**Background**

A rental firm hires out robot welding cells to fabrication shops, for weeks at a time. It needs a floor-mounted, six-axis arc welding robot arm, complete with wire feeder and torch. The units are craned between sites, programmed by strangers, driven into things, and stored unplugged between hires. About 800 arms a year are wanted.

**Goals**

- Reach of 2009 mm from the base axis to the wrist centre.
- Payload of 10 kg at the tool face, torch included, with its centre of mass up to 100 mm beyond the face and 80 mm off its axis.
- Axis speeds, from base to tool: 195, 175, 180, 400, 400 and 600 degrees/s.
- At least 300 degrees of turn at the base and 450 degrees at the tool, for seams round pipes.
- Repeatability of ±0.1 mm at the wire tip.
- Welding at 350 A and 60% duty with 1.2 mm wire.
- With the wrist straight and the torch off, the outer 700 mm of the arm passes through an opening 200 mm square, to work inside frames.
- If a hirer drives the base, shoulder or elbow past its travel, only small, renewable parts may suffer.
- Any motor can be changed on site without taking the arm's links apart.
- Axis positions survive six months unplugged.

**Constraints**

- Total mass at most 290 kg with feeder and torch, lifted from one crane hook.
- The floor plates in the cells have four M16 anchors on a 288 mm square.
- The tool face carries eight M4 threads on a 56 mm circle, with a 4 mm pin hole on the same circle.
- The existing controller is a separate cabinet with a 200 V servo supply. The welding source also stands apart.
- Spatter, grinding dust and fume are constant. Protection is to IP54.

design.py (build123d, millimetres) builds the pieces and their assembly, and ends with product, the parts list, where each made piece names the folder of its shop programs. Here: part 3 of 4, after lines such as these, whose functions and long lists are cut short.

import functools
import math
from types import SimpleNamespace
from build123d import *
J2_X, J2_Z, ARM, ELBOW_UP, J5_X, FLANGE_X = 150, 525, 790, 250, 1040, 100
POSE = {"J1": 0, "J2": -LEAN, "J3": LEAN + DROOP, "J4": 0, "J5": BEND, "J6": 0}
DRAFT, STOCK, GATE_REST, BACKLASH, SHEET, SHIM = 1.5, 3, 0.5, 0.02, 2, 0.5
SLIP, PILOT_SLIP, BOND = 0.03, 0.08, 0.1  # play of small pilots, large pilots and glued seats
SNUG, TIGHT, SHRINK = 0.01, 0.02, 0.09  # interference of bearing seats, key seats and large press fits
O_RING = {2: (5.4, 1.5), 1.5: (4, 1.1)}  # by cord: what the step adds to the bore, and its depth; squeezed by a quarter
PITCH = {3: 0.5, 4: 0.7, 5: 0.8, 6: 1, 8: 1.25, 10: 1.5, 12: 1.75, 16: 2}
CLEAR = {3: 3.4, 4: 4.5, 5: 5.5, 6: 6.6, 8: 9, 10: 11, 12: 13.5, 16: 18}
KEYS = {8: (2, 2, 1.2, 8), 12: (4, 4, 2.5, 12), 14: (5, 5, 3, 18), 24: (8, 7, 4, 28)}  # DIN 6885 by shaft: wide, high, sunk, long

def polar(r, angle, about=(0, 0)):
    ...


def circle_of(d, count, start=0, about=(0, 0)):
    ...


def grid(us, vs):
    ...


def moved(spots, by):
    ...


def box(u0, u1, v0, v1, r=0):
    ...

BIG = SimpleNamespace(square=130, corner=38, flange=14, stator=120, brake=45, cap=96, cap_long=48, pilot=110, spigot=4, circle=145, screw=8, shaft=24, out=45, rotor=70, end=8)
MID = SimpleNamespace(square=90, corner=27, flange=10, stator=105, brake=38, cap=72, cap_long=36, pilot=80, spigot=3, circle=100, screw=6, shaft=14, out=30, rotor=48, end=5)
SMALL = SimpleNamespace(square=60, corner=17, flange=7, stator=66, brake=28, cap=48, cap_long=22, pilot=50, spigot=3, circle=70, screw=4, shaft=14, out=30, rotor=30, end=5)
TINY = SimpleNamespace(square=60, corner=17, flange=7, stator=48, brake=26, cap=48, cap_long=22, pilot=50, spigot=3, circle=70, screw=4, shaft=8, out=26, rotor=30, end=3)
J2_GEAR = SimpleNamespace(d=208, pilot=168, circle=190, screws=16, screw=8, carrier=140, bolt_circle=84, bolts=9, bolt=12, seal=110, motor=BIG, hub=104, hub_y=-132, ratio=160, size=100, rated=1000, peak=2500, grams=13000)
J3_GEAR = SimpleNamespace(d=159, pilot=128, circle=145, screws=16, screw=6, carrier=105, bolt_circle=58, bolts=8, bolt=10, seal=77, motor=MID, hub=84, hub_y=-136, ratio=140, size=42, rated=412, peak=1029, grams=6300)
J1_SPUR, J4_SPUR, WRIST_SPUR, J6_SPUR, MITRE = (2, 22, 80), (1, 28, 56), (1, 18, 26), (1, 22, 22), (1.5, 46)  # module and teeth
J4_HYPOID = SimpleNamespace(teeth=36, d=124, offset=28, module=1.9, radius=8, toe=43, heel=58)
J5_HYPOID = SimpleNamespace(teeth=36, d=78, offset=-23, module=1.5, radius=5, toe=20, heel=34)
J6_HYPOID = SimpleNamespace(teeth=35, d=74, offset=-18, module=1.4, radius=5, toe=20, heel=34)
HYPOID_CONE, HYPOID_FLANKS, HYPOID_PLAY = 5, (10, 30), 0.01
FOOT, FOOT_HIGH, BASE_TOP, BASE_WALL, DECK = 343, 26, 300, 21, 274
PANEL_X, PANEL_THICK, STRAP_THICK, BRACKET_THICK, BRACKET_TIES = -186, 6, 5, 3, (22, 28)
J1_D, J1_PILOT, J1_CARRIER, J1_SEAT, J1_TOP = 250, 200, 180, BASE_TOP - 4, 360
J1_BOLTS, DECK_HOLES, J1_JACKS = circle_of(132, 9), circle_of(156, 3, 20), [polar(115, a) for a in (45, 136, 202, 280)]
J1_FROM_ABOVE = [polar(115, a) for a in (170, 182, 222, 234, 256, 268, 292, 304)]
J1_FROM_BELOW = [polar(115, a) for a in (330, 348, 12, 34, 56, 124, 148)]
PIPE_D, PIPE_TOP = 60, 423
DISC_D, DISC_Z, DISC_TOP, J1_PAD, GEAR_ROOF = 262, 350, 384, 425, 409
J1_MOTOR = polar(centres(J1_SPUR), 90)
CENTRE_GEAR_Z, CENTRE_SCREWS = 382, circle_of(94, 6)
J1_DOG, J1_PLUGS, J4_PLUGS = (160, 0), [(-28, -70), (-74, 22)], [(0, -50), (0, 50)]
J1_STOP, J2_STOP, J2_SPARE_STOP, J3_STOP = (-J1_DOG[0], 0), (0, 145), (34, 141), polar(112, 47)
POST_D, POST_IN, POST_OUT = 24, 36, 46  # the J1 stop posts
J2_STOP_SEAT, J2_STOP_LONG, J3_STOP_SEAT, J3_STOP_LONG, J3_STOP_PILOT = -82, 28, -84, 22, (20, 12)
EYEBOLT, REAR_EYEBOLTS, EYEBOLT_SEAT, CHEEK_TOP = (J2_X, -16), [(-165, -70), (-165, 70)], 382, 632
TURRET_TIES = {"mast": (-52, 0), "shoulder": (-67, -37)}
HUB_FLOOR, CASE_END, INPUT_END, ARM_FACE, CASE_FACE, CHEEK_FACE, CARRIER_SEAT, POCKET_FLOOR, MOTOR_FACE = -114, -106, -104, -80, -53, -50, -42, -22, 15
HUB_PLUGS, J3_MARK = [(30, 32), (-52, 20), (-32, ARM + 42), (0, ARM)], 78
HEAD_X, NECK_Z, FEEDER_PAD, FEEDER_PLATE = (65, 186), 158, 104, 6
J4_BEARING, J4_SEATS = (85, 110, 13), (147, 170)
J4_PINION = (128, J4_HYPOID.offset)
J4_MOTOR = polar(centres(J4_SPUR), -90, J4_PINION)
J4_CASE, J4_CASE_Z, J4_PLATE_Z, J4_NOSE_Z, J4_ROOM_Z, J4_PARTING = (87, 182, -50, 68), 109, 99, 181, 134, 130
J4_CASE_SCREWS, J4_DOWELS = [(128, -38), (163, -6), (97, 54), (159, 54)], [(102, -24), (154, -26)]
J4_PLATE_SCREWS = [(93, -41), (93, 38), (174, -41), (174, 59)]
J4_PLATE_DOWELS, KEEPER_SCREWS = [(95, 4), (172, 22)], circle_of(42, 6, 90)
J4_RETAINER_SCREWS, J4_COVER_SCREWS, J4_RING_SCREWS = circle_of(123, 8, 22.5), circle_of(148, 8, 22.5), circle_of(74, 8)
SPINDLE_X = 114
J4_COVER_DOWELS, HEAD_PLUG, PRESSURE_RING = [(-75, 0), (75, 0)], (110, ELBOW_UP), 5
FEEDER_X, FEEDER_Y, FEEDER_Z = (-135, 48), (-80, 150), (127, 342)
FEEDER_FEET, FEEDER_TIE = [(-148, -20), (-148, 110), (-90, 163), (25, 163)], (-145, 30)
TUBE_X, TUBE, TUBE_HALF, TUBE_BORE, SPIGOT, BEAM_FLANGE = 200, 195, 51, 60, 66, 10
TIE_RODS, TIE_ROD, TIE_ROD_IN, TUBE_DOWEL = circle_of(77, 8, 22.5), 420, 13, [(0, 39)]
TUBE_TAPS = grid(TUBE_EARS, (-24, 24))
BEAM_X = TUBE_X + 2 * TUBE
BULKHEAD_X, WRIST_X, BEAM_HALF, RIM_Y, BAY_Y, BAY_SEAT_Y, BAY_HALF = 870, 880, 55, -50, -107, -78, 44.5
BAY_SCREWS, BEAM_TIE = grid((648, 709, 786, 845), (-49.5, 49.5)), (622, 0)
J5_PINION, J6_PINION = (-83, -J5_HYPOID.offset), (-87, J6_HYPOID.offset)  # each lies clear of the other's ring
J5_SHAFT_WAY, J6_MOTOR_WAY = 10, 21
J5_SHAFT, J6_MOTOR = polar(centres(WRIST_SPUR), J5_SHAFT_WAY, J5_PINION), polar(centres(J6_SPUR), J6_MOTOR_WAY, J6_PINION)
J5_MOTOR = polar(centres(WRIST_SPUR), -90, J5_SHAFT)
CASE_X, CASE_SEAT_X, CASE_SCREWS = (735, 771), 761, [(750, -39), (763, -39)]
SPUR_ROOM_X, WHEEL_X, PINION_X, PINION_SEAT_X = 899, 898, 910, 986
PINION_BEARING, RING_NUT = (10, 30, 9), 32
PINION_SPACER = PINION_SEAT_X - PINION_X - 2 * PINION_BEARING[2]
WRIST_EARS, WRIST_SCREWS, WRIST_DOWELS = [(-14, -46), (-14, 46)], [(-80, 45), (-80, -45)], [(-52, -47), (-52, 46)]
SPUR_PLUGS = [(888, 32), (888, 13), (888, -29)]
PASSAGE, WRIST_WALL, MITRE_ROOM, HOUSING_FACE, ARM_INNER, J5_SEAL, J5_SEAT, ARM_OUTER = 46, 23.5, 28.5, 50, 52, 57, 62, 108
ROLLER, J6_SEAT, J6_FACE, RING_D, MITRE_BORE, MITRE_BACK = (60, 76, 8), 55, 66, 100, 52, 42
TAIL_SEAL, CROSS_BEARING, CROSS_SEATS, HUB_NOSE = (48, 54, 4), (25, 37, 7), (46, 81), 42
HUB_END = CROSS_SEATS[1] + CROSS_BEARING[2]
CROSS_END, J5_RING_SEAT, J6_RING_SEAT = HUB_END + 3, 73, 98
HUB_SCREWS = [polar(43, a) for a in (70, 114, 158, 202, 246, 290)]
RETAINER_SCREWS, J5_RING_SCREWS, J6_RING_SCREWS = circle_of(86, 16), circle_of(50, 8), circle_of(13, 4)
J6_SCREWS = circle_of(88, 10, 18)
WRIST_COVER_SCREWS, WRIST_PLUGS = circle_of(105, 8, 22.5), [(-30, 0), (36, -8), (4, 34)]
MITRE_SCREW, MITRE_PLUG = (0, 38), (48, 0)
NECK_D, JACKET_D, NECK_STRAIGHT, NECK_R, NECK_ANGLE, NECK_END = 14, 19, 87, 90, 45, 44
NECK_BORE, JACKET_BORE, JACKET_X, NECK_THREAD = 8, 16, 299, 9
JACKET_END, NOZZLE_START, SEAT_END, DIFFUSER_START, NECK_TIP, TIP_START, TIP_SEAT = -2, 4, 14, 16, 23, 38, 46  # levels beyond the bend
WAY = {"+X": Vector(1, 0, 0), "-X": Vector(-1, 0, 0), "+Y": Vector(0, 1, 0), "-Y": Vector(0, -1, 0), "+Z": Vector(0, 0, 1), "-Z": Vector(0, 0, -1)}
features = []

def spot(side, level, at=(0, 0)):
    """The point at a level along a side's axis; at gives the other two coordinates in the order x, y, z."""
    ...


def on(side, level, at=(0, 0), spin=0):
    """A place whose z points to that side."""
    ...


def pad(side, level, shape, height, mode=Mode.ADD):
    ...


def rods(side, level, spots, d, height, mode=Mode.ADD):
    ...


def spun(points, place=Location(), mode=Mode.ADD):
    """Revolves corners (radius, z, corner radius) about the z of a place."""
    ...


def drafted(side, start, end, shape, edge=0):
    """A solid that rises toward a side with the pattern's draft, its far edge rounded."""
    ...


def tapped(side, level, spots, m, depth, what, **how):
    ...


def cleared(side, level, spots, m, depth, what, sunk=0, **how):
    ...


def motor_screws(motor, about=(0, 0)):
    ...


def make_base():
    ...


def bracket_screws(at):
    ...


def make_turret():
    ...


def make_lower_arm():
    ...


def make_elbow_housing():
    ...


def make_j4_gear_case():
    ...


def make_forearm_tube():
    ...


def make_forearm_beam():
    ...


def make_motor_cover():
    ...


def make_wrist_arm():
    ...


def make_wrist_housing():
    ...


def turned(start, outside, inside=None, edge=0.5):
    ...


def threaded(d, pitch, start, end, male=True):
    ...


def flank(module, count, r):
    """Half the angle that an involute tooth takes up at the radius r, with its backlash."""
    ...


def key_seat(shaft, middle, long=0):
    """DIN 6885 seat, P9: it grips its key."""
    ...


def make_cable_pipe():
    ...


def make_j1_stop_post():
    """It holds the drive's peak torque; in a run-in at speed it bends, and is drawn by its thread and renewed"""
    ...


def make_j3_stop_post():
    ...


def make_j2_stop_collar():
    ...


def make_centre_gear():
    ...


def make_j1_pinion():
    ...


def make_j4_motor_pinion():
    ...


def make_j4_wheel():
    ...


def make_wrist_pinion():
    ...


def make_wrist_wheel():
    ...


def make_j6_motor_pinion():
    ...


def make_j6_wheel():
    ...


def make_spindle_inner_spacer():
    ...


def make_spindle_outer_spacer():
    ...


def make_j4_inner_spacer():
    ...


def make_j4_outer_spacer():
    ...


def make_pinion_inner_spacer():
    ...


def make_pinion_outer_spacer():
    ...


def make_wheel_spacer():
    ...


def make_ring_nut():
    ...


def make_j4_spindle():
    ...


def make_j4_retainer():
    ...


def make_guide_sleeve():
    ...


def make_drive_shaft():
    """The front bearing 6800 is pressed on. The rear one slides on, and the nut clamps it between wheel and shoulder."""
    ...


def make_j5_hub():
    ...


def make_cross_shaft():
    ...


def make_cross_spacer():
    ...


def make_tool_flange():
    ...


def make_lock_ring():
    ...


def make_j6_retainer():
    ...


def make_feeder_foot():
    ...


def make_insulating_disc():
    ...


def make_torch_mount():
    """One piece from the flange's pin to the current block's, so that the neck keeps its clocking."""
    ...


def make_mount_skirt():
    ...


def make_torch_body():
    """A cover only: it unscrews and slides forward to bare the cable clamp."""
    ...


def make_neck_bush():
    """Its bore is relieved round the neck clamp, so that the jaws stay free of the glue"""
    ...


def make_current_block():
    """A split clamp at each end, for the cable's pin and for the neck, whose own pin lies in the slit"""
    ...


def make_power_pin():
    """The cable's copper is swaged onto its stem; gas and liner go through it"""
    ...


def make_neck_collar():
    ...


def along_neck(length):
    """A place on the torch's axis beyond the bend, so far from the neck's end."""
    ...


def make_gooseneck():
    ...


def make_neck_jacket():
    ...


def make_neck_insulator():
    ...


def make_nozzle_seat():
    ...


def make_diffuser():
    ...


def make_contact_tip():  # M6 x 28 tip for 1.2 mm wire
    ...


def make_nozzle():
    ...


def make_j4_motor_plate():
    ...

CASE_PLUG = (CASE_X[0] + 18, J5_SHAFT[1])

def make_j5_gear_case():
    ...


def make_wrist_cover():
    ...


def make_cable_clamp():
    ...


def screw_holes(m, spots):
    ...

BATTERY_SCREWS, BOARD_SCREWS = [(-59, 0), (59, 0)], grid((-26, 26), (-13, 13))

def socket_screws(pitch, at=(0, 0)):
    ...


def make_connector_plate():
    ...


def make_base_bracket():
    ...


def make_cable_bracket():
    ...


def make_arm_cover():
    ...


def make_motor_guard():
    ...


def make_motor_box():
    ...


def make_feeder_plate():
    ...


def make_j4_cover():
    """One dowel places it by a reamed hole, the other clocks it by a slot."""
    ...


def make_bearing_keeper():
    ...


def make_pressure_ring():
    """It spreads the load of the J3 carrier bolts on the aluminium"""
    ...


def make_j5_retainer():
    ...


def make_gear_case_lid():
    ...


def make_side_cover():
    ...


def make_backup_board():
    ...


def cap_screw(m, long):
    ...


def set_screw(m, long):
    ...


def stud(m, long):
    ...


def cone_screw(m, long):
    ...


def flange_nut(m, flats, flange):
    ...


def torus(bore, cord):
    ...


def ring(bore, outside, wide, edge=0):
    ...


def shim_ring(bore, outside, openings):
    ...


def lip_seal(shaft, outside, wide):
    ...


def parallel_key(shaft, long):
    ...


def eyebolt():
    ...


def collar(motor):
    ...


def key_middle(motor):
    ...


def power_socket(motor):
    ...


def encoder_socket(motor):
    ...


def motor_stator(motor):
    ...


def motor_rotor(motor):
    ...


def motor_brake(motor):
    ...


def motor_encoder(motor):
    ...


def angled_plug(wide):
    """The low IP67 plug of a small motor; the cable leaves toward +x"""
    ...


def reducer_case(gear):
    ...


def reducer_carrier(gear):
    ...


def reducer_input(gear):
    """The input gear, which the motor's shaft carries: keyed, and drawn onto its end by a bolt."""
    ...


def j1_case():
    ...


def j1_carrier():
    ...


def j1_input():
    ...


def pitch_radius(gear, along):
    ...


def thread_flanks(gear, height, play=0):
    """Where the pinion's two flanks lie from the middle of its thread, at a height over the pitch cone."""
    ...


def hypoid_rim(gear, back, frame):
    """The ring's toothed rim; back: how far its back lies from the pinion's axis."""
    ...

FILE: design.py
def thread_section(gear, along):
    (a, d), (b, c) = (thread_flanks(gear, modules * gear.module, HYPOID_PLAY) for modules in (-1.15, 0.9))
    outline, hand, edges = [(a, -1.15), (b, 0.9), (c, 0.9), (d, -1.15), (a + math.pi * gear.module, -1.15)], math.copysign(1, gear.offset), []
    for (start, low), (end, high) in zip(outline, outline[1:]):
        rim = [polar(pitch_radius(gear, along) + gear.module * (low + (high - low) * k / 8), math.degrees(2 * (along - start - (end - start) * k / 8) / gear.module)) for k in range(9)]
        edges.append(Edge.make_spline([Vector(along, gear.offset + hand * across, -down) for down, across in rim], parameters=list(range(9))))
    return Wire(edges)


def hypoid_head(gear, frame):
    count = 3 * (gear.heel - gear.toe)
    add(frame * Solid.make_loft([thread_section(gear, gear.toe + k / 3) for k in range(count + 1)]))


def j4_hypoid_ring(frame):
    with BuildPart() as gear:
        turned(SPINDLE_X - 10, [(104, SPINDLE_X + 2), (92, J4_SEATS[0] - SHIM)], [(62, SPINDLE_X - SHIM), (J4_BEARING[0] + SNUG + SLIP, J4_SEATS[0] - SHIM)])
        cleared("-Z", SPINDLE_X - 10, J4_RING_SCREWS, 5, 10, "screws")
        hypoid_rim(J4_HYPOID, J4_PINION[0] - SPINDLE_X + 10, frame)
    return gear.part


def j4_hypoid_pinion(frame):
    with BuildPart() as pinion:
        turned(J4_CASE_Z + 1, [(8, J4_ROOM_Z - 15), (12, J4_ROOM_Z + 0.3), (15 + SNUG, J4_NOSE_Z - 3), (20, J4_NOSE_Z + 2), (20, 15, ELBOW_UP - J4_HYPOID.heel)], edge=0.3)
        threaded(8, PITCH[8], J4_CASE_Z + 1, J4_ROOM_Z - 15)
        key_seat(12, J4_ROOM_Z - 7.5)
        hypoid_head(J4_HYPOID, frame)
    return pinion.part


def j5_hypoid_ring(frame):
    with BuildPart() as gear:
        turned(J5_SEAT + ROLLER[2] + SHIM, [(65, J5_RING_SEAT)], [(HUB_NOSE, J5_RING_SEAT)], 0.3)
        cleared("+Z", J5_RING_SEAT, J5_RING_SCREWS, 4, 3, "screws")
        hypoid_rim(J5_HYPOID, -J5_PINION[0] - J5_RING_SEAT + 0.5, frame)
    return gear.part


def j6_hypoid_ring(frame):
    with BuildPart() as gear:
        turned(HUB_END + SHIM, [(30, HUB_END + 1.5), (38, 94.5), (58, J6_RING_SEAT + 3)], [(CROSS_BEARING[0] + SNUG + SLIP, CROSS_END + SHIM), (5, J6_RING_SEAT), (23, J6_RING_SEAT + 3)], 0.3)
        cleared("+Z", J6_RING_SEAT, J6_RING_SCREWS, 5, J6_RING_SEAT - CROSS_END, "screws")
        hypoid_rim(J6_HYPOID, J6_RING_SEAT + 3 + J6_PINION[0], frame)
    return gear.part


def wrist_hypoid_pinion(gear, frame):
    wheel, seat, heel = (x - PINION_X for x in (WHEEL_X, PINION_SEAT_X, J5_X - gear.heel))
    with BuildPart() as pinion:
        turned(wheel - 17, [(6, wheel - 10.5), (8, 0.3), (10 + SNUG, 10), (9.8, seat - 10), (10 + SNUG, seat), (15, seat + 8), (15, 9, heel)], edge=0.3)
        threaded(6, PITCH[6], wheel - 17, wheel - 10.5)
        key_seat(8, wheel - 5)
        hypoid_head(gear, frame)
    return pinion.part


def mitre_gear():
    """z = 0 is the apex of its pitch cone."""
    module, count = MITRE
    r, slant = module * count / 2, math.sqrt(0.5)
    heights = (-1.4, -0.6, 0, 0.5, 0.95)
    side = [(module * h, (r / slant + module * h) * math.radians(flank(module, count / slant, r / slant + module * h))) for h in heights]
    heel = [Vector(r + h * slant, sign * w, r - h * slant) for sign in (1, -1) for h, w in side[::sign]]
    root = (r - 1.25 * module * slant, r + 1.25 * module * slant)
    with BuildPart() as gear:
        spun([(MITRE_BORE / 2, 0.86 * root[1]), (0.86 * root[0], 0.86 * root[1]), (1.01 * root[0], 1.01 * root[1]), (1.01 * root[0], MITRE_BACK - 2), (root[0] - 2, MITRE_BACK), (MITRE_BORE / 2, MITRE_BACK)])
        with PolarLocations(0, count):
            add(Solid.make_loft([Wire.make_polygon([p * f for p in heel]) for f in (0.87, 1)], True))
        tapped("+X", 34, [MITRE_SCREW], 3, 8.5, "set screw", through=True)
    return gear.part


def feeder_section(inset):
    (near, far), (low, high) = FEEDER_Y, FEEDER_Z
    return [(near + inset, low + 4), (far - inset, low + 4), (far - inset, high - inset, 10), (near + 45 + 0.4 * inset, high - inset, 10), (near + inset, high - 50 - 0.4 * inset, 10)]


FEEDER_FRONT, FEEDER_STUD, FEEDER_SOCKET, FEEDER_GAS = -5, (-55, 175), (-45, 222), (15, 175)
HOOD_SCREWS = [(FEEDER_X[0] + 5, 141), (FEEDER_FRONT - 3, 141)]


def feeder_hood():
    rear, front = FEEDER_X
    with BuildPart() as hood:
        pad("+X", rear, feeder_section(0), front - rear)
        pad("+X", rear, feeder_section(3), front - rear, Mode.SUBTRACT)
        add(drafted("+Y", FEEDER_Y[1], FEEDER_Y[1] + 58, box(front - 75, front - 2, 172, 238, 10), 5))
        cleared("-Y", FEEDER_Y[0], HOOD_SCREWS, 3, 3, "hood screws")
        cleared("+Y", FEEDER_Y[1], HOOD_SCREWS, 3, 3, "hood screws")
        pad("-Y", FEEDER_Y[0], box(-28, -14, 150, 200, 4), -3, Mode.SUBTRACT)
    return hood.part


def feeder_frame():
    rear, low = FEEDER_X[0], FEEDER_Z[0]
    with BuildPart() as frame:
        pad("+X", rear + 2, feeder_section(3), FEEDER_FRONT - rear - 2)
        pad("+X", rear + 8, box(FEEDER_Y[0], FEEDER_Y[1], low + 4, FEEDER_Z[1]), FEEDER_FRONT - rear - 14, Mode.SUBTRACT)
        pad("+Z", low, [(rear, -78), (FEEDER_FRONT, -78), (FEEDER_FRONT, 125), (38, 145), (38, 176, 8), (-105, 176, 8), (rear - 26, 120, 8), (rear - 26, -35, 8), (rear, -35)], 4)
        pad("+Y", 12, box(rear + 8, FEEDER_FRONT - 6, low + 4, 310), 10)  # drive plate
        pad("+Y", 22, (80, (-70, 215)), 115)  # gear motor
        rods("+Y", -8, grid((-95, -45), (ELBOW_UP - 20.5, ELBOW_UP + 20.5)), 40, 20)  # feed rolls
        pad("+X", FEEDER_FRONT, (36, (0, ELBOW_UP)), 12)
        rods("-X", rear + 2, [FEEDER_STUD, FEEDER_SOCKET, FEEDER_GAS, (0, ELBOW_UP)], 24, 12)
        tapped("-Y", FEEDER_Y[0] + 3, HOOD_SCREWS, 3, 7, "hood screws")
        tapped("+Y", FEEDER_Y[1] - 3, HOOD_SCREWS, 3, 7, "hood screws")
        cleared("+Z", low + 4, FEEDER_FEET, 6, 4, "feet")
    return frame.part


def tie_mount():
    with BuildPart() as mount:
        pad("+Z", 0, box(-11, 11, -8, 8, 3), 14)
        cleared("+Z", 14, [(0, 0)], 4, 14, "screw", sunk=10)
        pad("+Y", -8, box(-3, 3, 9, 11.5), 16, Mode.SUBTRACT)
    return mount.part


def panel_socket(pitch):
    half = pitch / 2
    with BuildPart() as socket:
        pad("+Z", 0, box(-21.5, 21.5, -half - 5, half + 5, 4), 4)
        pad("+Z", 0, box(-21.5, 21.5, 5 - half, half - 5, 4), 29)
        pad("+Z", 29, box(-18, 18, 8.5 - half, half - 8.5, 2), -14, Mode.SUBTRACT)
        pad("-Z", 0, box(-17, 17, 9.5 - half, half - 9.5, 3), 12)
        rods("+X", -26, [(-22, 19), (22, 19)], 6, 5)
        rods("+X", 21, [(-22, 19), (22, 19)], 6, 5)
        cleared("+Z", 4, socket_screws(pitch), 4, 4, "screws")
    return socket.part


CELL, CELLS = (26, 52), [(-33, -9), (-11, 9), (11, -9), (33, 9)]  # size C with its contact spring


def battery_box():
    with BuildPart() as case:
        pad("+Z", 0, box(-65, 65, -8, 8, 4), 4)
        add(drafted("+Z", 0, 66, box(-53, 53, -28, 28, 8), 4))
        pad("+Z", 0, box(-49, 49, -25, 25, 6), 36, Mode.SUBTRACT)
        rods("+Z", 10, CELLS, CELL[0] + 0.6, CELL[1], Mode.SUBTRACT)
        cleared("+Z", 4, BATTERY_SCREWS, 4, 4, "screws")
    return case.part


def battery_pack():
    with BuildPart() as pack:
        rods("+Z", 10, CELLS, *CELL)
        pad("+Z", 8, box(-48, 48, -23, 23, 6), 2)
        rods("+Z", 0, grid((-42, 42), (-17, 17)), 6, 8)  # the contact plate's feet
    return pack.part


# ================================================================ list of pieces
YELLOW, BLACK, GREY, RED = "#f2cd13 paint", "black paint", "dark grey paint", "#a3121f plastic"
AL, CAST_AL, C45, GEAR_STEEL, TOUGH_STEEL, DC01, S235, S355 = "aluminium 6061-T6", "aluminium A356", "steel C45", "case-hardening steel 16MnCr5", "alloy steel 42CrMo4", "steel DC01", "mild steel S235", "structural steel S355"
MADE = {
    "Base": (make_base, "cast iron", GREY),
    "Turret": (make_turret, "ductile iron", YELLOW),
    "Lower arm": (make_lower_arm, "ductile iron", YELLOW),
    "Elbow housing": (make_elbow_housing, CAST_AL, YELLOW),
    "J4 gear case": (make_j4_gear_case, CAST_AL, YELLOW),
    "Forearm tube": (make_forearm_tube, CAST_AL, YELLOW),
    "Forearm beam": (make_forearm_beam, CAST_AL, YELLOW),
    "Motor cover": (make_motor_cover, CAST_AL, YELLOW),
    "Wrist arm": (make_wrist_arm, CAST_AL, YELLOW),
    "Wrist housing": (make_wrist_housing, CAST_AL, YELLOW),
    "Cable clamp": (make_cable_clamp, CAST_AL, BLACK),
    "Cable pipe": (make_cable_pipe, C45, "blackened steel"),
    "J1 stop post": (make_j1_stop_post, C45, "blackened steel"),
    "J2 stop collar": (make_j2_stop_collar, C45, "blackened steel"),
    "J3 stop post": (make_j3_stop_post, TOUGH_STEEL, "blackened steel"),
    "Centre gear": (make_centre_gear, GEAR_STEEL, "steel"),
    "J1 pinion": (make_j1_pinion, GEAR_STEEL, "steel"),
    "J4 motor pinion": (make_j4_motor_pinion, GEAR_STEEL, "steel"),
    "J4 wheel": (make_j4_wheel, GEAR_STEEL, "steel"),
    "Wrist pinion": (make_wrist_pinion, GEAR_STEEL, "steel"),
    "Wrist wheel": (make_wrist_wheel, GEAR_STEEL, "steel"),
    "J6 motor pinion": (make_j6_motor_pinion, GEAR_STEEL, "steel"),
    "J6 wheel": (make_j6_wheel, GEAR_STEEL, "steel"),
    "Spindle inner spacer": (make_spindle_inner_spacer, C45, "steel"),
    "Spindle outer spacer": (make_spindle_outer_spacer, C45, "steel"),
    "J4 inner spacer": (make_j4_inner_spacer, C45, "steel"),
    "J4 outer spacer": (make_j4_outer_spacer, C45, "steel"),
    "Pinion inner spacer": (make_pinion_inner_spacer, C45, "steel"),
    "Pinion outer spacer": (make_pinion_outer_spacer, C45, "steel"),
    "Wheel spacer": (make_wheel_spacer, C45, "steel"),
    "Ring nut": (make_ring_nut, C45, "steel"),
    "Cross spacer": (make_cross_spacer, C45, "steel"),
    "J4 spindle": (make_j4_spindle, TOUGH_STEEL, "blackened steel"),
    "J4 retainer": (make_j4_retainer, AL, YELLOW),
    "Guide sleeve": (make_guide_sleeve, C45, "blackened steel"),
    "Drive shaft": (make_drive_shaft, TOUGH_STEEL, "steel"),
    "J5 hub": (make_j5_hub, TOUGH_STEEL, "blackened steel"),
    "Cross shaft": (make_cross_shaft, TOUGH_STEEL, "steel"),
    "Tool flange": (make_tool_flange, TOUGH_STEEL, "blackened steel"),
    "Lock ring": (make_lock_ring, C45, "steel"),
    "J6 retainer": (make_j6_retainer, C45, "blackened steel"),
    "Feeder foot": (make_feeder_foot, "acetal (POM)", "black plastic"),
    "Insulating disc": (make_insulating_disc, "phenolic laminate", "black plastic"),
    "Torch mount": (make_torch_mount, AL, BLACK),
    "Mount skirt": (make_mount_skirt, AL, BLACK),
    "Torch body": (make_torch_body, AL, "aluminium"),
    "Neck bush": (make_neck_bush, "phenolic laminate", "black plastic"),
    "Current block": (make_current_block, "brass C360", "brass"),
    "Neck collar": (make_neck_collar, "brass C360", "chrome"),
    "Power pin": (make_power_pin, "brass C360", "brass"),
    "Gooseneck": (make_gooseneck, "copper", "copper"),
    "Neck jacket": (make_neck_jacket, "stainless steel 304", "stainless steel"),
    "Nozzle seat": (make_nozzle_seat, "brass C360", "brass"),
    "Neck insulator": (make_neck_insulator, "polyimide", "black plastic"),
    "Diffuser": (make_diffuser, "brass C360", "brass"),
    "Contact tip": (make_contact_tip, "copper", "copper"),
    "Nozzle": (make_nozzle, "copper", "copper"),
    "J4 motor plate": (make_j4_motor_plate, AL, "aluminium"),
    "J4 cover": (make_j4_cover, AL, BLACK),
    "J5 gear case": (make_j5_gear_case, AL, "aluminium"),
    "Wrist cover": (make_wrist_cover, AL, YELLOW),
    "Connector plate": (make_connector_plate, S235, BLACK),
    "Base bracket": (make_base_bracket, S355, "zinc steel"),
    "Cable bracket": (make_cable_bracket, S355, YELLOW),
    "Arm cover": (make_arm_cover, DC01, YELLOW),
    "Side cover": (make_side_cover, DC01, YELLOW),
    "Motor guard": (make_motor_guard, S355, YELLOW),
    "Motor box": (make_motor_box, S355, YELLOW),
    "Feeder plate": (make_feeder_plate, S235, BLACK),
    "Bearing keeper": (make_bearing_keeper, S355, "zinc steel"),
    "Pressure ring": (make_pressure_ring, S355, "zinc steel"),
    "J5 retainer": (make_j5_retainer, S355, "zinc steel"),
    "Gear case lid": (make_gear_case_lid, DC01, "zinc steel"),
    "Backup board": (make_backup_board, "FR4", "green plastic"),
}
shapes, pieces, places, bodies, joins, benches = {}, {}, {}, {"base": []}, [], [[]]


def threads_of(listed):
    out = []
    for f in listed:
        if f.kind == "thread":
            out.append({"male": f.male, "d": f.d, "pitch": f.pitch, "from": [0, 0, f.start], "to": [0, 0, f.end]})
        if f.kind == "holes" and f.tap:
            mouths = [spot(f.side, f.level, at) for at in f.spots]
            out += [{"male": False, "d": f.tap, "pitch": f.pitch, "from": p - WAY[f.side] * (f.sink[1] if f.sink else 0), "to": p - WAY[f.side] * f.depth} for p in mouths]
    return out


def build_pieces():
    for name, (make, material, finish) in MADE.items():
        shapes[name] = make()
        pieces[name] = {"folder": name.lower().replace(" ", "_"), "material": material, "finish": finish, "threads": threads_of(make.features)}
    pieces["Gooseneck"]["threads"] = [{"male": True, "d": NECK_D, "pitch": 1, "from": along_neck(NECK_TIP).position, "to": along_neck(NECK_TIP - NECK_THREAD).position}]


def bought(name, sold_as, make, *sizes, **facts):
    """Enters a bought part in the list when it is first asked for, and gives its name."""
    if name not in shapes:
        features.clear()
        shapes[name] = make(*sizes)
        pieces[name] = {"bought": sold_as, **facts, **({"threads": threads_of(features)} if threads_of(features) else {})}
    return name


# ================================================================ places, bodies and order of assembly
SHOULDER = Pos(J2_X, 0, J2_Z) * Rot(0, POSE["J2"], 0)
ELBOW = SHOULDER * Pos(0, 0, ARM) * Rot(0, POSE["J3"], 0)
FOREARM = ELBOW * Pos(0, 0, ELBOW_UP)
WRIST = FOREARM * Pos(J5_X, 0, 0) * Rot(0, POSE["J5"], 0)
FLOOR, J4_AXIS, J5_AXIS, J6_AXIS = Location(), FOREARM * on("+X", 0), WRIST * on("-Y", 0), WRIST * on("+X", 0)
PANEL = on("+X", PANEL_X - PANEL_THICK)
MOTORS = {  # size, the link that carries it, its place
    "J1": (BIG, "turret", on("-Z", J1_PAD, J1_MOTOR, 180)),
    "J2": (BIG, "turret", on("-Y", MOTOR_FACE, (J2_X, J2_Z), -90)),
    "J3": (MID, "elbow", ELBOW * on("-Y", MOTOR_FACE)),
    "J4": (SMALL, "elbow", ELBOW * on("+Z", J4_PLATE_Z, J4_MOTOR, 90)),
    "J5": (TINY, "forearm", FOREARM * on("+X", CASE_X[0] - 1, J5_MOTOR, -90)),
    "J6": (TINY, "forearm", FOREARM * on("+X", BULKHEAD_X, J6_MOTOR)),
}
PLUG_EXITS = {"J1": (FLOOR, "-Z"), "J2": (FLOOR, "-Y"), "J3": (ELBOW, "+Z"), "J4": (ELBOW * Rot(0, 35, 0), "+Z"), "J5": (FOREARM, "+Y"), "J6": (FOREARM, "+Z")}


def way(frame, side, length=1):
    return (frame * Pos(WAY[side] * length)).position - frame.position


def point(frame, *xyz):
    return (frame * Pos(*xyz)).position


def plug_place(axis, socket):
    motor, _, place = MOTORS[axis]
    return Plane(point(place, *socket(motor)), x_dir=way(*PLUG_EXITS[axis]), z_dir=way(place, "+X")).location


def up(z, spin=0):
    return Pos(0, 0, z) * Rot(0, 0, spin)


OVER = Rot(180, 0, 0)
SHAFT_AXIS = FOREARM * on("+X", 0, J5_SHAFT, J5_SHAFT_WAY + 180)


def copy(name, body, place):
    places.setdefault(name, []).append(place)
    bodies.setdefault(body, []).append(f"{name}-{len(places[name])}")
    return bodies[body][-1]


def step(names, *moves, **manner):
    """One step of the order; the moves lead from the place outward."""
    how = {"path": list(moves)} if len(moves) > 1 else {"from": moves[0].normalized(), "travel": moves[0].length} if moves else {}
    benches[-1].append({"put": list(names), **how, **manner})


def put(name, body, place, side=None, travel=60, press=None):
    one = copy(name, body, place)
    step([one], *([way(place, side, travel)] if side else []))
    if press:
        joins.append([one, press, "press"])
    return one


def aside():
    benches.append([])


def bring(group, *moves, **manner):
    """Ends what was built aside, and puts it on."""
    steps = benches.pop()
    benches[-1].append({"group": group, "steps": steps})
    step(["@" + group], *moves, **manner)


# Screws are class 12.9. They, the nuts, the ring nuts, the lock ring and the tie rods get a medium thread locker, plugs a thread sealant, and the flat
# joints of the spur gear rooms a flange sealant; all come apart again, so none is listed as a join
def screws(m, long, body, frame, side, level, spots, *then):
    name = bought(f"Screw M{m}x{long}", f"ISO4762 M{m}x{long}", cap_screw, m, long, finish="blackened steel")
    names = [copy(name, body, frame * on(side, level, at)) for at in spots]
    step(names, way(frame, side, long + 2), *then)
    return names


def plug(m, long, body, place):
    return put(bought(f"Set screw M{m}x{long}", f"ISO4026 M{m}x{long}", set_screw, m, long, finish="blackened steel"), body, place, "+Z", 20)


def dowels(d, long, body, frame, side, level, spots, into):
    for at in spots:
        put(bought(f"Dowel {d}x{long}", f"ISO2338 {d}x{long}", ring, 0, d, long, 0.3), body, frame * on(side, level, at), "+Z", 20, into)


def pointed(m, long, seat, body, place):
    """A cone-point screw that wedges into a hole of the diameter seat, whose mouth is at the place."""
    name = bought(f"Cone screw M{m}x{long}", f"cone-point set screw DIN 914 M{m} x {long}", cone_screw, m, long, material="steel", finish="blackened steel")
    put(name, body, place * up(long + m / 8 - seat / 2), "+Z", 20)


def shim(bore, outside, body, place, side, travel=60, openings=(), ground=False):
    """Peeled at assembly, 0.05 at a time, to set a gear's backlash or the clamp on a bearing ring; ground where that step is too coarse"""
    name, kind, fitted = ("Ground shim", "steel shim ring", "ground") if ground else ("Shim", "laminated shim ring", "peeled")
    holed = f" with {len(openings)} screw holes" if openings else ""
    put(bought(f"{name} {bore:g}x{outside:g}", f"{kind} {bore:g} x {outside:g}{holed}, {fitted} to about {SHIM}", shim_ring, bore, outside, openings, material="steel", finish="steel"), body, place, side, travel)


def o_ring(bore, cord, body, mouth, travel=45):
    """In a step or groove whose mouth is at that place"""
    put(bought(f"O-ring {bore}x{cord:g}", f"ORING {bore}x{cord:g}", torus, bore, cord, material="rubber FKM", finish="black rubber"), body, mouth * up(-O_RING[cord][1] / 2), "+Z", travel)


def key(shaft, body, place, into, long=0):
    wide, high, long = *KEYS[shaft][:2], long or KEYS[shaft][3]
    put(bought(f"Key {wide}x{high}x{long}", f"parallel key DIN 6885 A {wide}x{high}x{long}", parallel_key, shaft, long, material="steel", finish="steel"), body, place, "+X", 8, into)


def locked(m, body, place, travel=12):
    flats, flange = {6: (10, 14.2), 8: (13, 17.9)}[m]
    put(bought(f"Flange nut M{m}", f"serrated flange nut DIN 6923 M{m}", flange_nut, m, flats, flange, material="steel", finish="zinc steel"), body, place, "+Z", travel)


def end_screw(m, long, outside, thick, body, place):
    put(bought(f"End washer M{m}", f"shaft end washer {CLEAR[m]} x {outside} x {thick}", ring, CLEAR[m], outside, thick, material="steel", finish="blackened steel"), body, place, "+Z", 15)
    screws(m, long, body, place, "+Z", thick, [(0, 0)])


BEARINGS = {  # sold as, bore, between the rings, outside, width, grams
    "6800": ("BEARING 6800", 10, 12.9, 19, 5, 0),
    "7200": ("angular contact ball bearing 7200 B, 10 x 30 x 9, matched for light preload", PINION_BEARING[0], 19, *PINION_BEARING[1:], 30),
    "7002": ("angular contact ball bearing 7002 A, 15 x 32 x 9, matched for light preload", 15, 22, 32, 9, 30),
    "71805": ("angular contact ball bearing 71805, 25 x 37 x 7, matched for light preload", CROSS_BEARING[0], 31, *CROSS_BEARING[1:], 21),
    "71817": ("angular contact ball bearing 71817, 85 x 110 x 13, matched for light preload", J4_BEARING[0], 97, *J4_BEARING[1:], 270),
    "RA6008": ("crossed roller bearing RA6008, 60 x 76 x 8", ROLLER[0], 68, *ROLLER[1:], 90),
}


def bearing(size, place, side, shaft, housing, travel=40):
    """shaft, housing: the body of each ring, and the copy that it is pressed on or in."""
    sold_as, bore, between, outside, wide, grams = BEARINGS[size]
    facts = dict(material="steel", finish="steel", grams=grams / 2) if grams else {}
    names = []
    for which, (body, seat), a, b in (("inner", shaft, bore, between), ("outer", housing, between + 0.1, outside)):
        names.append(copy(bought(f"Bearing {size} {which} ring", sold_as, ring, a, b, wide, **facts), body, place))
        if seat:
            joins.append([names[-1], seat, "press"])
    step(names, way(place, side, travel))


def seal(shaft, outside, wide, body, place, side, into, travel=70):
    put(bought(f"Lip seal {shaft}x{outside}x{wide}", f"radial shaft seal NBR {shaft} x {outside} x {wide}" + ", slim section to order" * (wide < 8), lip_seal, shaft, outside, wide, material="rubber NBR", finish="black rubber"), body, place, side, travel, into)


def servomotor(axis, spin=0):
    """Lays a motor on the bench and keys its shaft; gives the place of the shaft's collar."""
    motor, link, place = MOTORS[axis]
    size, torque, grams = {45: ("2.5 kW", 8, 11000), 38: ("1 kW", 4, 5300), 28: ("400 W", 1.27, 1700), 26: ("200 W", 0.64, 1200)}[motor.brake]
    sold_as = f"AC servomotor 200 V {size} {torque} N m {5000 if motor.square > 60 else 6000} rpm, {motor.square} square, with 90 V brake, oil seal, absolute encoder and IP67 plugs" + ", ordered with an 8 mm shaft end" * (motor is TINY)
    parts = (("stator", motor_stator, 0.55, BLACK, link, 0), ("rotor", motor_rotor, 0.2, "steel", axis + " rotor", spin), ("brake", motor_brake, 0.2, BLACK, link, 0), ("encoder", motor_encoder, 0.05, "#c4202a plastic", link, 0))
    aside()
    names = [copy(bought(f"Motor {size} {what}", sold_as, make, motor, grams=round(share * grams), finish=finish), body, place * up(0, turn)) for what, make, share, finish, body, turn in parts]
    if motor.square == 60:
        names += [copy(bought(f"Motor {size} {what} plug", sold_as, angled_plug, wide, grams=8, finish="black plastic"), link, plug_place(axis, socket)) for what, wide, socket in (("power", 16, power_socket), ("encoder", 12, encoder_socket))]
    step(names)
    key(motor.shaft, axis + " rotor", place * up(key_middle(motor), spin), names[1])
    named[axis + " motor"] = names
    return place * up(collar(motor), spin)


def meshing(toward, spin, teeth, mate):
    """The spin at which a gear meshes with one that has that spin, and from which it lies that way."""
    return toward + 180 + (180 + (toward - spin) * teeth) / mate


HYPOIDS = {  # each set, and where its own frame lies
    "J4": (J4_HYPOID, J4_AXIS * up(J4_PINION[0], -90)),
    "J5": (J5_HYPOID, FOREARM * on("-Y", J5_PINION[0], (J5_X, 0), 180)),
    "J6": (J6_HYPOID, FOREARM * on("+Y", J6_PINION[0], (J5_X, 0), 180)),
}


def hypoid(joint, which, make, body, place, *way_in):
    gear, frame = HYPOIDS[joint]
    sold_as = f"hypoid gear pair {gear.teeth}:1, ring {gear.d}, pinion a tapered worm of one start, case-hardened and lapped"
    return put(bought(f"{joint} hypoid {which}", sold_as, make, place.inverse() * frame, material="steel", finish="steel"), body, place, *way_in)


named = {}


def build_base_and_turret():
    base = put("Base", "base", FLOOR)
    o_ring(77, 2, "base", up(J1_SEAT))
    put("Cable pipe", "base", FLOOR, "+Z", 40, base)
    post = put("J1 stop post", "base", on("+Z", BASE_TOP, J1_STOP), "+Z", press=base)
    buffer = bought("Stop buffer", f"polyurethane tube {POST_D - 0.5} x {POST_D + 5}, 90 Shore A, 40 long", ring, POST_D - 0.5, POST_D + 5, 40, material="TPU", finish="black rubber")
    put(buffer, "base", on("+Z", BASE_TOP + 4, J1_STOP), "+Z", press=post)
    aside()
    sold_as = "hollow cycloidal reducer RV-100C, 36.75:1, 980 N m, with main bearings and seal"
    named["J1 reducer"] = [copy(bought(f"J1 reducer {what}", sold_as, make, grams=grams, finish="blackened steel"), body, FLOOR) for what, make, grams, body in (("case", j1_case, 8800, "turret"), ("carrier", j1_carrier, 9400, "base"), ("input", j1_input, 1300, "J1 input"))]
    step(named["J1 reducer"])
    put("Centre gear", "J1 input", up(CENTRE_GEAR_Z), "+Z")
    screws(6, 20, "J1 input", FLOOR, "+Z", CENTRE_GEAR_Z + 11.5, CENTRE_SCREWS)
    aside()
    turret = put("Turret", "turret", FLOOR)
    seal(PIPE_D, 75, 8, "turret", up(GEAR_ROOF + 8) * OVER, "+Z", turret)
    o_ring(J1_PILOT, 2, "turret", on("-Z", DISC_Z))
    o_ring(BIG.pilot, 2, "turret", on("+Z", J1_PAD, J1_MOTOR))
    bring("turret casting", way(FLOOR, "+Z", 100))
    screws(10, 40, "turret", FLOOR, "+Z", DISC_TOP - 11, J1_FROM_ABOVE)
    screws(10, 40, "turret", FLOOR, "-Z", BASE_TOP + 25, J1_FROM_BELOW)
    put("J1 stop post", "turret", on("-Z", DISC_Z, J1_DOG), "+Z", press=turret)
    for at in J1_PLUGS:
        plug(8, 10, "turret", on("+Z", J1_PAD + 1, at))
    # A three-leg sling lifts the whole robot, its arm folded, by the three eyebolts; each bears 230 kg, and 170 kg at 45 degrees.
    for level, at in ((CHEEK_TOP, EYEBOLT), *((EYEBOLT_SEAT, at) for at in REAR_EYEBOLTS)):
        put(bought("Eyebolt", "eyebolt DIN 580 M10", eyebolt, material="steel", finish="zinc steel"), "turret", on("+Z", level, at), "+Z", 20)
    bring("turret", way(FLOOR, "+Z", 160))
    screws(12, 40, "base", FLOOR, "-Z", DECK, J1_BOLTS)
    shaft = servomotor("J1", 180 - meshing(90, 0, J1_SPUR[2], J1_SPUR[1]))
    put("J1 pinion", "J1 rotor", shaft, "+Z")
    end_screw(8, 20, 32, 3, "J1 rotor", shaft * up(40.5))
    bring("J1 motor", way(FLOOR, "+Z", 260))
    screws(8, 30, "turret", FLOOR, "+Z", J1_PAD + BIG.flange, motor_screws(BIG, J1_MOTOR))
    put("Cable bracket", "turret", on("+Z", J1_PAD, TURRET_TIES["mast"]), "+Z")
    put("Cable bracket", "turret", on("-Z", J1_PAD + BRACKET_THICK, TURRET_TIES["shoulder"], 180), "-Z")
    screws(5, 10, "turret", FLOOR, "+Z", J1_PAD + BRACKET_THICK, [p for at in TURRET_TIES.values() for p in bracket_screws(at)])


def reducer_part(axis, gear, what, make, share):
    sold_as = f"cycloidal reducer of size RV-{gear.size}N, {gear.ratio}:1 between carrier and case, {gear.rated} N m, with main bearings, seal and input gear; pilots and bolt circles to order"
    return bought(f"{axis} reducer {what}", sold_as, make, gear, grams=round(share * gear.grams), finish="blackened steel")

def main_drive(axis, gear, link, frame, at, under=0):
    """under: what lies beneath the heads of the carrier bolts."""
    screws(gear.bolt, 40 + under, link, frame, "+Y", POCKET_FLOOR + under, circle_of(gear.bolt_circle, gear.bolts, 0, at))
    o_ring(gear.motor.pilot, gear.motor.spigot / 2, link, frame * on("+Y", MOTOR_FACE, at))
    servomotor(axis)
    levels = MOTORS[axis][2] * up(MOTOR_FACE) * OVER
    put(reducer_part(axis, gear, "input", reducer_input, 0.05), axis + " rotor", levels, "-Z")
    screws(gear.motor.end, 90 if gear is J2_GEAR else 100, axis + " rotor", levels, "-Z", INPUT_END, [(0, 0)])
    bring(axis + " motor", way(frame, "+Y", 140))
    screws(gear.motor.screw, 30 if gear is J2_GEAR else 22, link, frame, "+Y", MOTOR_FACE + gear.motor.flange, motor_screws(gear.motor, at))


def build_lower_arm():
    aside()
    put("Lower arm", "lower arm", SHOULDER)
    for axis, gear, z, link, frame in (("J2", J2_GEAR, 0, "turret", Pos(J2_X, 0, J2_Z)), ("J3", J3_GEAR, ARM, "elbow", ELBOW)):
        o_ring(gear.pilot, 2, "lower arm", SHOULDER * on("+Y", ARM_FACE, (0, z)))
        parts = (("case", reducer_case, 0.44, "lower arm", SHOULDER * on("+Y", 0, (0, z))), ("carrier", reducer_carrier, 0.51, link, frame * on("+Y", 0)))
        step([copy(reducer_part(axis, gear, *part), body, place) for *part, body, place in parts], way(FLOOR, "+Y", 50))
        screws(gear.screw, 35, "lower arm", SHOULDER, "+Y", CASE_FACE - 9, circle_of(gear.circle, gear.screws, 0, (0, z)))
        o_ring(gear.seal, 2, link, frame * on("+Y", CARRIER_SEAT))
    put("J2 stop collar", "lower arm", SHOULDER * on("+Y", J2_STOP_SEAT, J2_STOP), "+Z")
    screws(16, 30, "lower arm", SHOULDER, "+Y", J2_STOP_SEAT + 13, [J2_STOP])
    screws(8, 12, "lower arm", SHOULDER, "-Y", -135, HUB_PLUGS)
    bring("lower arm", way(FLOOR, "-Y", 200))
    main_drive("J2", J2_GEAR, "turret", FLOOR, (J2_X, J2_Z))


def build_elbow():
    aside()
    housing = put("Elbow housing", "elbow", ELBOW)
    dowels(5, 12, "elbow", FOREARM, "-X", HEAD_X[0] + 7, J4_COVER_DOWELS, housing)
    put("J3 stop post", "elbow", ELBOW * on("-Y", J3_STOP_SEAT, J3_STOP), "+Z")
    screws(12, 45, "elbow", ELBOW, "-Y", J3_STOP_SEAT - J3_STOP_LONG + 12, [J3_STOP])
    plug(8, 10, "elbow", ELBOW * on("+Y", 86, HEAD_PLUG))
    bring("elbow", way(ELBOW, "+Y", 120))
    put("Pressure ring", "elbow", ELBOW * on("+Y", POCKET_FLOOR), "+Z")
    main_drive("J3", J3_GEAR, "elbow", ELBOW, (0, 0), PRESSURE_RING)
    shim(103, 109.8, "elbow", J4_AXIS * up(J4_SEATS[0] - SHIM), "+Z")
    o_ring(J4_BEARING[1], 1.5, "elbow", J4_AXIS * up(HEAD_X[1]))

    aside()
    retainer = put("J4 retainer", "elbow", J4_AXIS * up(HEAD_X[1]))
    seal(95, 110, 7, "elbow", J4_AXIS * up(HEAD_X[1] + 9) * OVER, "-Z", retainer)
    spindle = put("J4 spindle", "forearm", J4_AXIS, "+Z", 100)
    bearing("71817", J4_AXIS * up(J4_SEATS[1]), "-Z", ("forearm", spindle), ("elbow", None), 80)
    put("Spindle inner spacer", "forearm", J4_AXIS * up(J4_SEATS[0] + J4_BEARING[2]), "-Z", 70)
    put("Spindle outer spacer", "elbow", J4_AXIS * up(J4_SEATS[0] + J4_BEARING[2]), "-Z", 70)
    bearing("71817", J4_AXIS * up(J4_SEATS[0]), "-Z", ("forearm", spindle), ("elbow", None), 60)
    seal(56, 62, 4, "forearm", J4_AXIS * up(SPINDLE_X + 5) * OVER, "+Z", spindle)
    bring("J4 spindle", way(FOREARM, "+X", 100))
    screws(4, 12, "elbow", FOREARM, "+X", HEAD_X[1] + 5, J4_RETAINER_SCREWS)

    aside()
    case = put("J4 gear case", "elbow", ELBOW)
    dowels(5, 12, "elbow", ELBOW, "+Z", NECK_Z - 6, J4_DOWELS, case)
    dowels(5, 12, "elbow", ELBOW, "-Z", J4_CASE_Z + 6, J4_PLATE_DOWELS, case)
    axis = ELBOW * on("+Z", 0, J4_PINION, -90)
    shim(27, 31.8, "elbow", axis * up(J4_NOSE_Z - 3), "-Z", 80)
    aside()
    pinion = hypoid("J4", "pinion", j4_hypoid_pinion, "J4 pinion", axis)
    bearing("7002", axis * up(J4_NOSE_Z - 12), "-Z", ("J4 pinion", pinion), ("elbow", None), 80)
    put("J4 inner spacer", "J4 pinion", axis * up(J4_ROOM_Z + 9), "-Z", 70)
    put("J4 outer spacer", "elbow", axis * up(J4_ROOM_Z + 9), "-Z", 70)
    bearing("7002", axis * up(J4_ROOM_Z), "-Z", ("J4 pinion", pinion), ("elbow", None))
    key(12, "J4 pinion", axis * up(J4_ROOM_Z - 7.5), pinion)
    bring("J4 pinion", way(ELBOW, "-Z", 110))
    put("Bearing keeper", "elbow", axis * up(J4_ROOM_Z - SHEET, 90), "-Z")
    screws(3, 8, "elbow", ELBOW, "-Z", J4_ROOM_Z - SHEET, moved(KEEPER_SCREWS, J4_PINION))
    put("J4 wheel", "J4 pinion", axis * up(J4_ROOM_Z) * OVER, "+Z")
    locked(8, "J4 pinion", axis * up(J4_ROOM_Z - 16) * OVER)
    bring("J4 gear case", way(ELBOW, "-Z", 55), way(ELBOW, "+X", 150))
    screws(6, 40, "elbow", ELBOW, "-Z", J4_CASE_Z + 20, J4_CASE_SCREWS, way(ELBOW, "-Z", 200))
    # Both shims under the ring are peeled alike to set the mesh; their difference sets the clamp on the bearings' inner rings
    shim(85.2, 92, "forearm", J4_AXIS * up(J4_SEATS[0] - SHIM), "-Z", 120)
    shim(80, 84.8, "forearm", J4_AXIS * up(SPINDLE_X - SHIM), "-Z", 100)
    hypoid("J4", "ring", j4_hypoid_ring, "forearm", J4_AXIS, "-Z", 100)
    screws(5, 20, "forearm", FOREARM, "-X", SPINDLE_X - 10, J4_RING_SCREWS)
    shaft = servomotor("J4", meshing(-90, -90, J4_SPUR[2], J4_SPUR[1]) - 90)
    put("J4 motor pinion", "J4 rotor", shaft, "+Z")
    end_screw(5, 12, 18, 2, "J4 rotor", shaft * up(26.5))
    aside()
    put("J4 motor plate", "elbow", ELBOW)
    o_ring(SMALL.pilot, 1.5, "elbow", ELBOW * on("-Z", J4_PLATE_Z, J4_MOTOR))
    bring("J4 motor plate", way(ELBOW, "+Z", 60))
    screws(4, 16, "elbow", ELBOW, "-Z", J4_PLATE_Z - SMALL.flange, motor_screws(SMALL, J4_MOTOR))
    bring("J4 motor", way(ELBOW, "-Z", 31), way(ELBOW, "+X", 150))
    screws(5, 20, "elbow", ELBOW, "-Z", J4_PLATE_Z, J4_PLATE_SCREWS)
    o_ring(136, 2, "elbow", J4_AXIS * up(HEAD_X[0]) * OVER)
    aside()
    cover = put("J4 cover", "elbow", J4_AXIS * up(HEAD_X[0]) * OVER)
    put("Guide sleeve", "elbow", J4_AXIS, "-Z", 80, cover)
    for at in J4_PLUGS:
        plug(6, 6, "elbow", FOREARM * on("-X", HEAD_X[0] - 6, at))
    bring("J4 cover", way(FOREARM, "-X", 80))
    screws(4, 12, "elbow", FOREARM, "-X", HEAD_X[0] - 5, J4_COVER_SCREWS)


def wrist_pinion(body, place, name="Wrist pinion"):
    pinion = put(name, body, place, "+Z")
    end_screw(3, 8, 12, 1.5, body, place * up(16.5))
    return pinion


def build_forearm():
    """Eight tie rods of class 10.9, each drawn to 10 kN, clamp both tubes between the spindle and the beam"""
    rod = bought("Tie rod", f"ROD M6x{TIE_ROD}", stud, 6, TIE_ROD, finish="blackened steel")
    step([copy(rod, "forearm", FOREARM * on("+X", TUBE_X - TIE_ROD_IN + TIE_ROD, at)) for at in TIE_RODS], way(FOREARM, "+X", 20))
    before = "J4 spindle-1"
    for x in (TUBE_X, TUBE_X + TUBE):
        dowels(5, 10, "forearm", FOREARM, "+X", x - 5, TUBE_DOWEL, before)
        before = put("Forearm tube", "forearm", FOREARM * Pos(x, 0, 0), "+X", TIE_ROD)
        screws(4, 6, "forearm", FOREARM, "-Y", 1.5 - TUBE_HALF, moved(TUBE_TAPS, (x, 0)))
    dowels(5, 10, "forearm", FOREARM, "+X", BEAM_X - 5, TUBE_DOWEL, before)
    beam = put("Forearm beam", "forearm", FOREARM, "+X")
    for at in TIE_RODS:
        locked(6, "forearm", FOREARM * on("+X", BEAM_X + BEAM_FLANGE, at))
    put(bought("Tie mount", "cable tie mount 22 x 16 x 14 for an M4 screw", tie_mount, material="PA6", finish="black plastic"), "forearm", FOREARM * on("-Y", 44.6, BEAM_TIE), "+Z", 120)
    screws(4, 10, "forearm", FOREARM, "-Y", 40.6, [BEAM_TIE], way(FOREARM, "-Y", 110))
    dowels(5, 10, "forearm", FOREARM, "+X", WRIST_X - 5, WRIST_DOWELS, beam)
    seal(12, 19, 3, "forearm", SHAFT_AXIS * up(WRIST_X - 8.5), "+Z", beam)
    aside()
    shaft = put("Drive shaft", "J5 shaft", SHAFT_AXIS * up(WRIST_X))
    bearing("6800", SHAFT_AXIS * up(WRIST_X - 5), "+Z", ("J5 shaft", shaft), ("forearm", None))
    key(8, "J5 shaft", SHAFT_AXIS * up(WRIST_X + 10), shaft)
    key(8, "J5 shaft", SHAFT_AXIS * up(CASE_SEAT_X - 4.5), shaft)
    named["shaft spur"] = wrist_pinion("J5 shaft", SHAFT_AXIS * up(WRIST_X))
    bring("drive shaft", way(FOREARM, "+X", 150))


def build_wrist():
    aside()
    arm = put("Wrist arm", "forearm", FOREARM)
    fixed = FOREARM * on("-Y", 0, (J5_X, 0))
    seal(64, 72, 4, "forearm", fixed * up(J5_SEAL + 0.5), "-Z", arm)
    shim(72.5, 75.8, "forearm", fixed * up(J5_SEAT - SHIM), "+Z")
    bearing("RA6008", fixed * up(J5_SEAT), "+Z", ("wrist", None), ("forearm", None), 60)
    put("J5 retainer", "forearm", fixed * up(J5_SEAT + ROLLER[2]), "+Z")
    screws(3, 8, "forearm", fixed, "+Z", J5_SEAT + ROLLER[2] + SHEET, RETAINER_SCREWS)

    aside()
    housing = put("Wrist housing", "wrist", WRIST)
    seal(*TAIL_SEAL, "wrist", J6_AXIS * up(WRIST_WALL), "+Z", housing)
    for side, level in (("+Z", RING_D / 2), ("-Z", -RING_D / 2)):
        plug(6, 6, "wrist", WRIST * on(side, level, MITRE_PLUG))
    shim(72.5, 75.8, "wrist", J6_AXIS * up(J6_SEAT - SHIM), "+Z")
    o_ring(ROLLER[1], 1.5, "wrist", J6_AXIS * up(J6_FACE))
    o_ring(74, 1.5, "wrist", J5_AXIS * up(HOUSING_FACE))
    mitre = bought("Mitre gear", f"mitre gear, module {MITRE[0]}, {MITRE[1]} teeth, bore {MITRE_BORE} H7, with an M3 set screw hole, hardened and lapped", mitre_gear, material="steel", finish="steel")
    aside()
    retainer = put("J6 retainer", "wrist", J6_AXIS * up(J6_FACE))
    seal(64, 72, 4, "wrist", J6_AXIS * up(J6_FACE + 9) * OVER, "-Z", retainer)
    flange = put("Tool flange", "flange", J6_AXIS, "+Z")
    bearing("RA6008", J6_AXIS * up(J6_SEAT), "-Z", ("flange", None), ("wrist", None), 50)
    put("Lock ring", "flange", J6_AXIS * up(J6_SEAT), "-Z")
    put(mitre, "flange", J6_AXIS * up(0, 180), "-Z", press=flange)
    pointed(3, 6, 2.5, "flange", J6_AXIS * up(0, 180) * on("+X", (MITRE_BORE + SHRINK) / 2, MITRE_SCREW))
    bring("flange", way(WRIST, "+X", 60))
    screws(4, 12, "wrist", WRIST, "+X", J6_FACE + 5, J6_SCREWS)
    aside()
    hub = put("J5 hub", "wrist", J5_AXIS)
    turned_cross = J5_AXIS * up(0, 180 / MITRE[1])
    bearing("71805", J5_AXIS * up(CROSS_SEATS[0]), "-Z", ("cross shaft", "Cross shaft-1"), ("wrist", hub))
    shim(25.2, 29, "cross shaft", J5_AXIS * up(CROSS_SEATS[0] - SHIM), "-Z", ground=True)  # sets the mitre pair's backlash
    cross = put("Cross shaft", "cross shaft", turned_cross, "-Z", 70)
    put("Cross spacer", "cross shaft", J5_AXIS * up(CROSS_SEATS[0] + CROSS_BEARING[2]), "+Z")
    bearing("71805", J5_AXIS * up(CROSS_SEATS[1]), "+Z", ("cross shaft", cross), ("wrist", hub))
    put(mitre, "cross shaft", turned_cross, "-Z", press=cross)
    pointed(3, 6, 2.5, "cross shaft", turned_cross * on("+X", (MITRE_BORE + SHRINK) / 2, MITRE_SCREW))
    bring("J5 hub", way(WRIST, "-Y", 40))
    screws(4, 25, "wrist", WRIST, "+Y", -WRIST_WALL - 6.5, HUB_SCREWS)
    bring("wrist housing", way(WRIST, "+Y", 70))

    # The ring lies on two full-face shims: the first sets the clamp on the bearing's inner ring, the second the mesh
    for outside, level in ((59.8, J5_SEAT + ROLLER[2] - SHIM), (65, J5_SEAT + ROLLER[2])):
        shim(HUB_NOSE + 0.2, outside, "wrist", J5_AXIS * up(level), "+Z", openings=screw_holes(4, J5_RING_SCREWS), ground=outside == 65)
    hypoid("J5", "ring", j5_hypoid_ring, "wrist", J5_AXIS, "+Z")
    screws(4, 12, "wrist", J5_AXIS, "+Z", J5_RING_SEAT, J5_RING_SCREWS)
    # Each pinion runs in a back-to-back pair on spacers of one length. The ring nut clamps the pair against the shim, which so sets the tooth contact
    for joint, gear, at, toward, pair, spur_wheel in (("J5", J5_HYPOID, J5_PINION, J5_SHAFT_WAY + 180, WRIST_SPUR, "Wrist wheel"), ("J6", J6_HYPOID, J6_PINION, J6_MOTOR_WAY + 180, J6_SPUR, "J6 wheel")):
        body, axis, wide = joint + " pinion", FOREARM * on("+X", PINION_X, at, meshing(toward, toward, *pair[1:])), PINION_BEARING[2]
        wheel = axis * up(WHEEL_X - PINION_X)
        shim(25, 29.8, "forearm", axis * up(PINION_SEAT_X - PINION_X), "-Z", 120)
        aside()
        pinion = hypoid(joint, "pinion", functools.partial(wrist_hypoid_pinion, gear), body, axis)
        bearing("7200", axis * up(PINION_SPACER + wide), "-Z", (body, pinion), ("forearm", None), 120)
        put("Pinion inner spacer", body, axis * up(wide), "-Z", 110)
        put("Pinion outer spacer", "forearm", axis * up(wide), "-Z", 110)
        bearing("7200", axis, "-Z", (body, pinion), ("forearm", None))
        put("Wheel spacer", body, wheel, "-Z")
        key(8, body, wheel * up(-5), pinion)
        bring(body, way(FOREARM, "-X", 160), **({"lead": -math.pi * gear.module, "at": axis.position} if joint == "J5" else {}))
        put("Ring nut", "forearm", axis, "-Z")
        named[joint + " wheel"] = put(spur_wheel, body, wheel * OVER, "+Z")
        locked(6, body, wheel * up(-11) * OVER)
    shim(25.2, 29, "cross shaft", J5_AXIS * up(HUB_END), "+Z")
    shim(19, 24.4, "cross shaft", J5_AXIS * up(CROSS_END), "+Z")
    hypoid("J6", "ring", j6_hypoid_ring, "cross shaft", turned_cross, "+Z")
    screws(5, 14, "cross shaft", turned_cross, "+Z", J6_RING_SEAT, J6_RING_SCREWS)
    o_ring(96, 1.5, "forearm", fixed * up(ARM_OUTER))
    put("Wrist cover", "forearm", fixed * up(ARM_OUTER), "+Z")
    screws(4, 10, "forearm", fixed, "+Z", ARM_OUTER + 3, WRIST_COVER_SCREWS)
    for (m, long), at in zip(((6, 6), (6, 6), (10, 8)), WRIST_PLUGS):
        plug(m, long, "forearm", fixed * on("+Z", ARM_OUTER + 7.5, at))
    for at in SPUR_PLUGS:
        plug(6, 6, "forearm", FOREARM * on("-Y", BAY_Y, at))
    bring("wrist", way(FOREARM, "+X", 40))
    screws(6, 22, "forearm", FOREARM, "+X", WRIST_X + 11.5, WRIST_EARS)
    screws(5, 20, "forearm", FOREARM, "-X", BULKHEAD_X, WRIST_SCREWS, way(FOREARM, "-Y", 40))


def build_wrist_motors():
    """Both motors go in and come out through the motor cover, with the wrist in place."""
    shaft = servomotor("J6", J6_MOTOR_WAY + 180)
    named["J6 spur"] = wrist_pinion("J6 rotor", shaft, "J6 motor pinion")
    bring("J6 motor", way(FOREARM, "-X", 34), way(FOREARM, "-Y", 100))
    screws(4, 16, "forearm", FOREARM, "-X", BULKHEAD_X - TINY.flange, motor_screws(TINY, J6_MOTOR), way(FOREARM, "-X", 90), way(FOREARM, "-Y", 100))
    aside()
    case = put("J5 gear case", "forearm", FOREARM)
    bearing("6800", SHAFT_AXIS * up(CASE_SEAT_X), "-Z", ("J5 shaft", None), ("forearm", case))
    seal(12, 19, 3, "forearm", SHAFT_AXIS * up(CASE_X[1] - 0.5) * OVER, "-Z", case)
    plug(6, 6, "forearm", FOREARM * on("-Y", J5_MOTOR[0] - 32, CASE_PLUG))
    bring("J5 gear case", way(FOREARM, "-X", 31), way(FOREARM, "-Y", 100))
    for side, sign in (("+Z", 1), ("-Z", -1)):
        screws(4, 12, "forearm", FOREARM, side, sign * (BEAM_HALF - 4.5), CASE_SCREWS)
    named["shaft wheel"] = put("Wrist wheel", "J5 shaft", SHAFT_AXIS * up(CASE_SEAT_X) * OVER, "+Z", 30)
    locked(6, "J5 shaft", SHAFT_AXIS * up(CASE_SEAT_X - 11) * OVER, 30)
    put("Gear case lid", "forearm", J4_AXIS * up(CASE_X[0] - 1), "-X", 100)
    shaft = servomotor("J5", meshing(270, J5_SHAFT_WAY + 180, WRIST_SPUR[2], WRIST_SPUR[1]) + 90)
    named["J5 spur"] = wrist_pinion("J5 rotor", shaft)
    bring("J5 motor", way(FOREARM, "-X", 32), way(FOREARM, "-Y", 100))
    screws(4, 16, "forearm", FOREARM, "-X", CASE_X[0] - 1 - TINY.flange, motor_screws(TINY, J5_MOTOR), way(FOREARM, "-X", 86), way(FOREARM, "-Y", 100))


def guard_screws(long, spots):
    return screws(4, long, "elbow", ELBOW, "-Y", J4_CASE[2] - SHEET, spots) + screws(4, long, "elbow", ELBOW, "+Y", J4_CASE[3] + SHEET, spots)
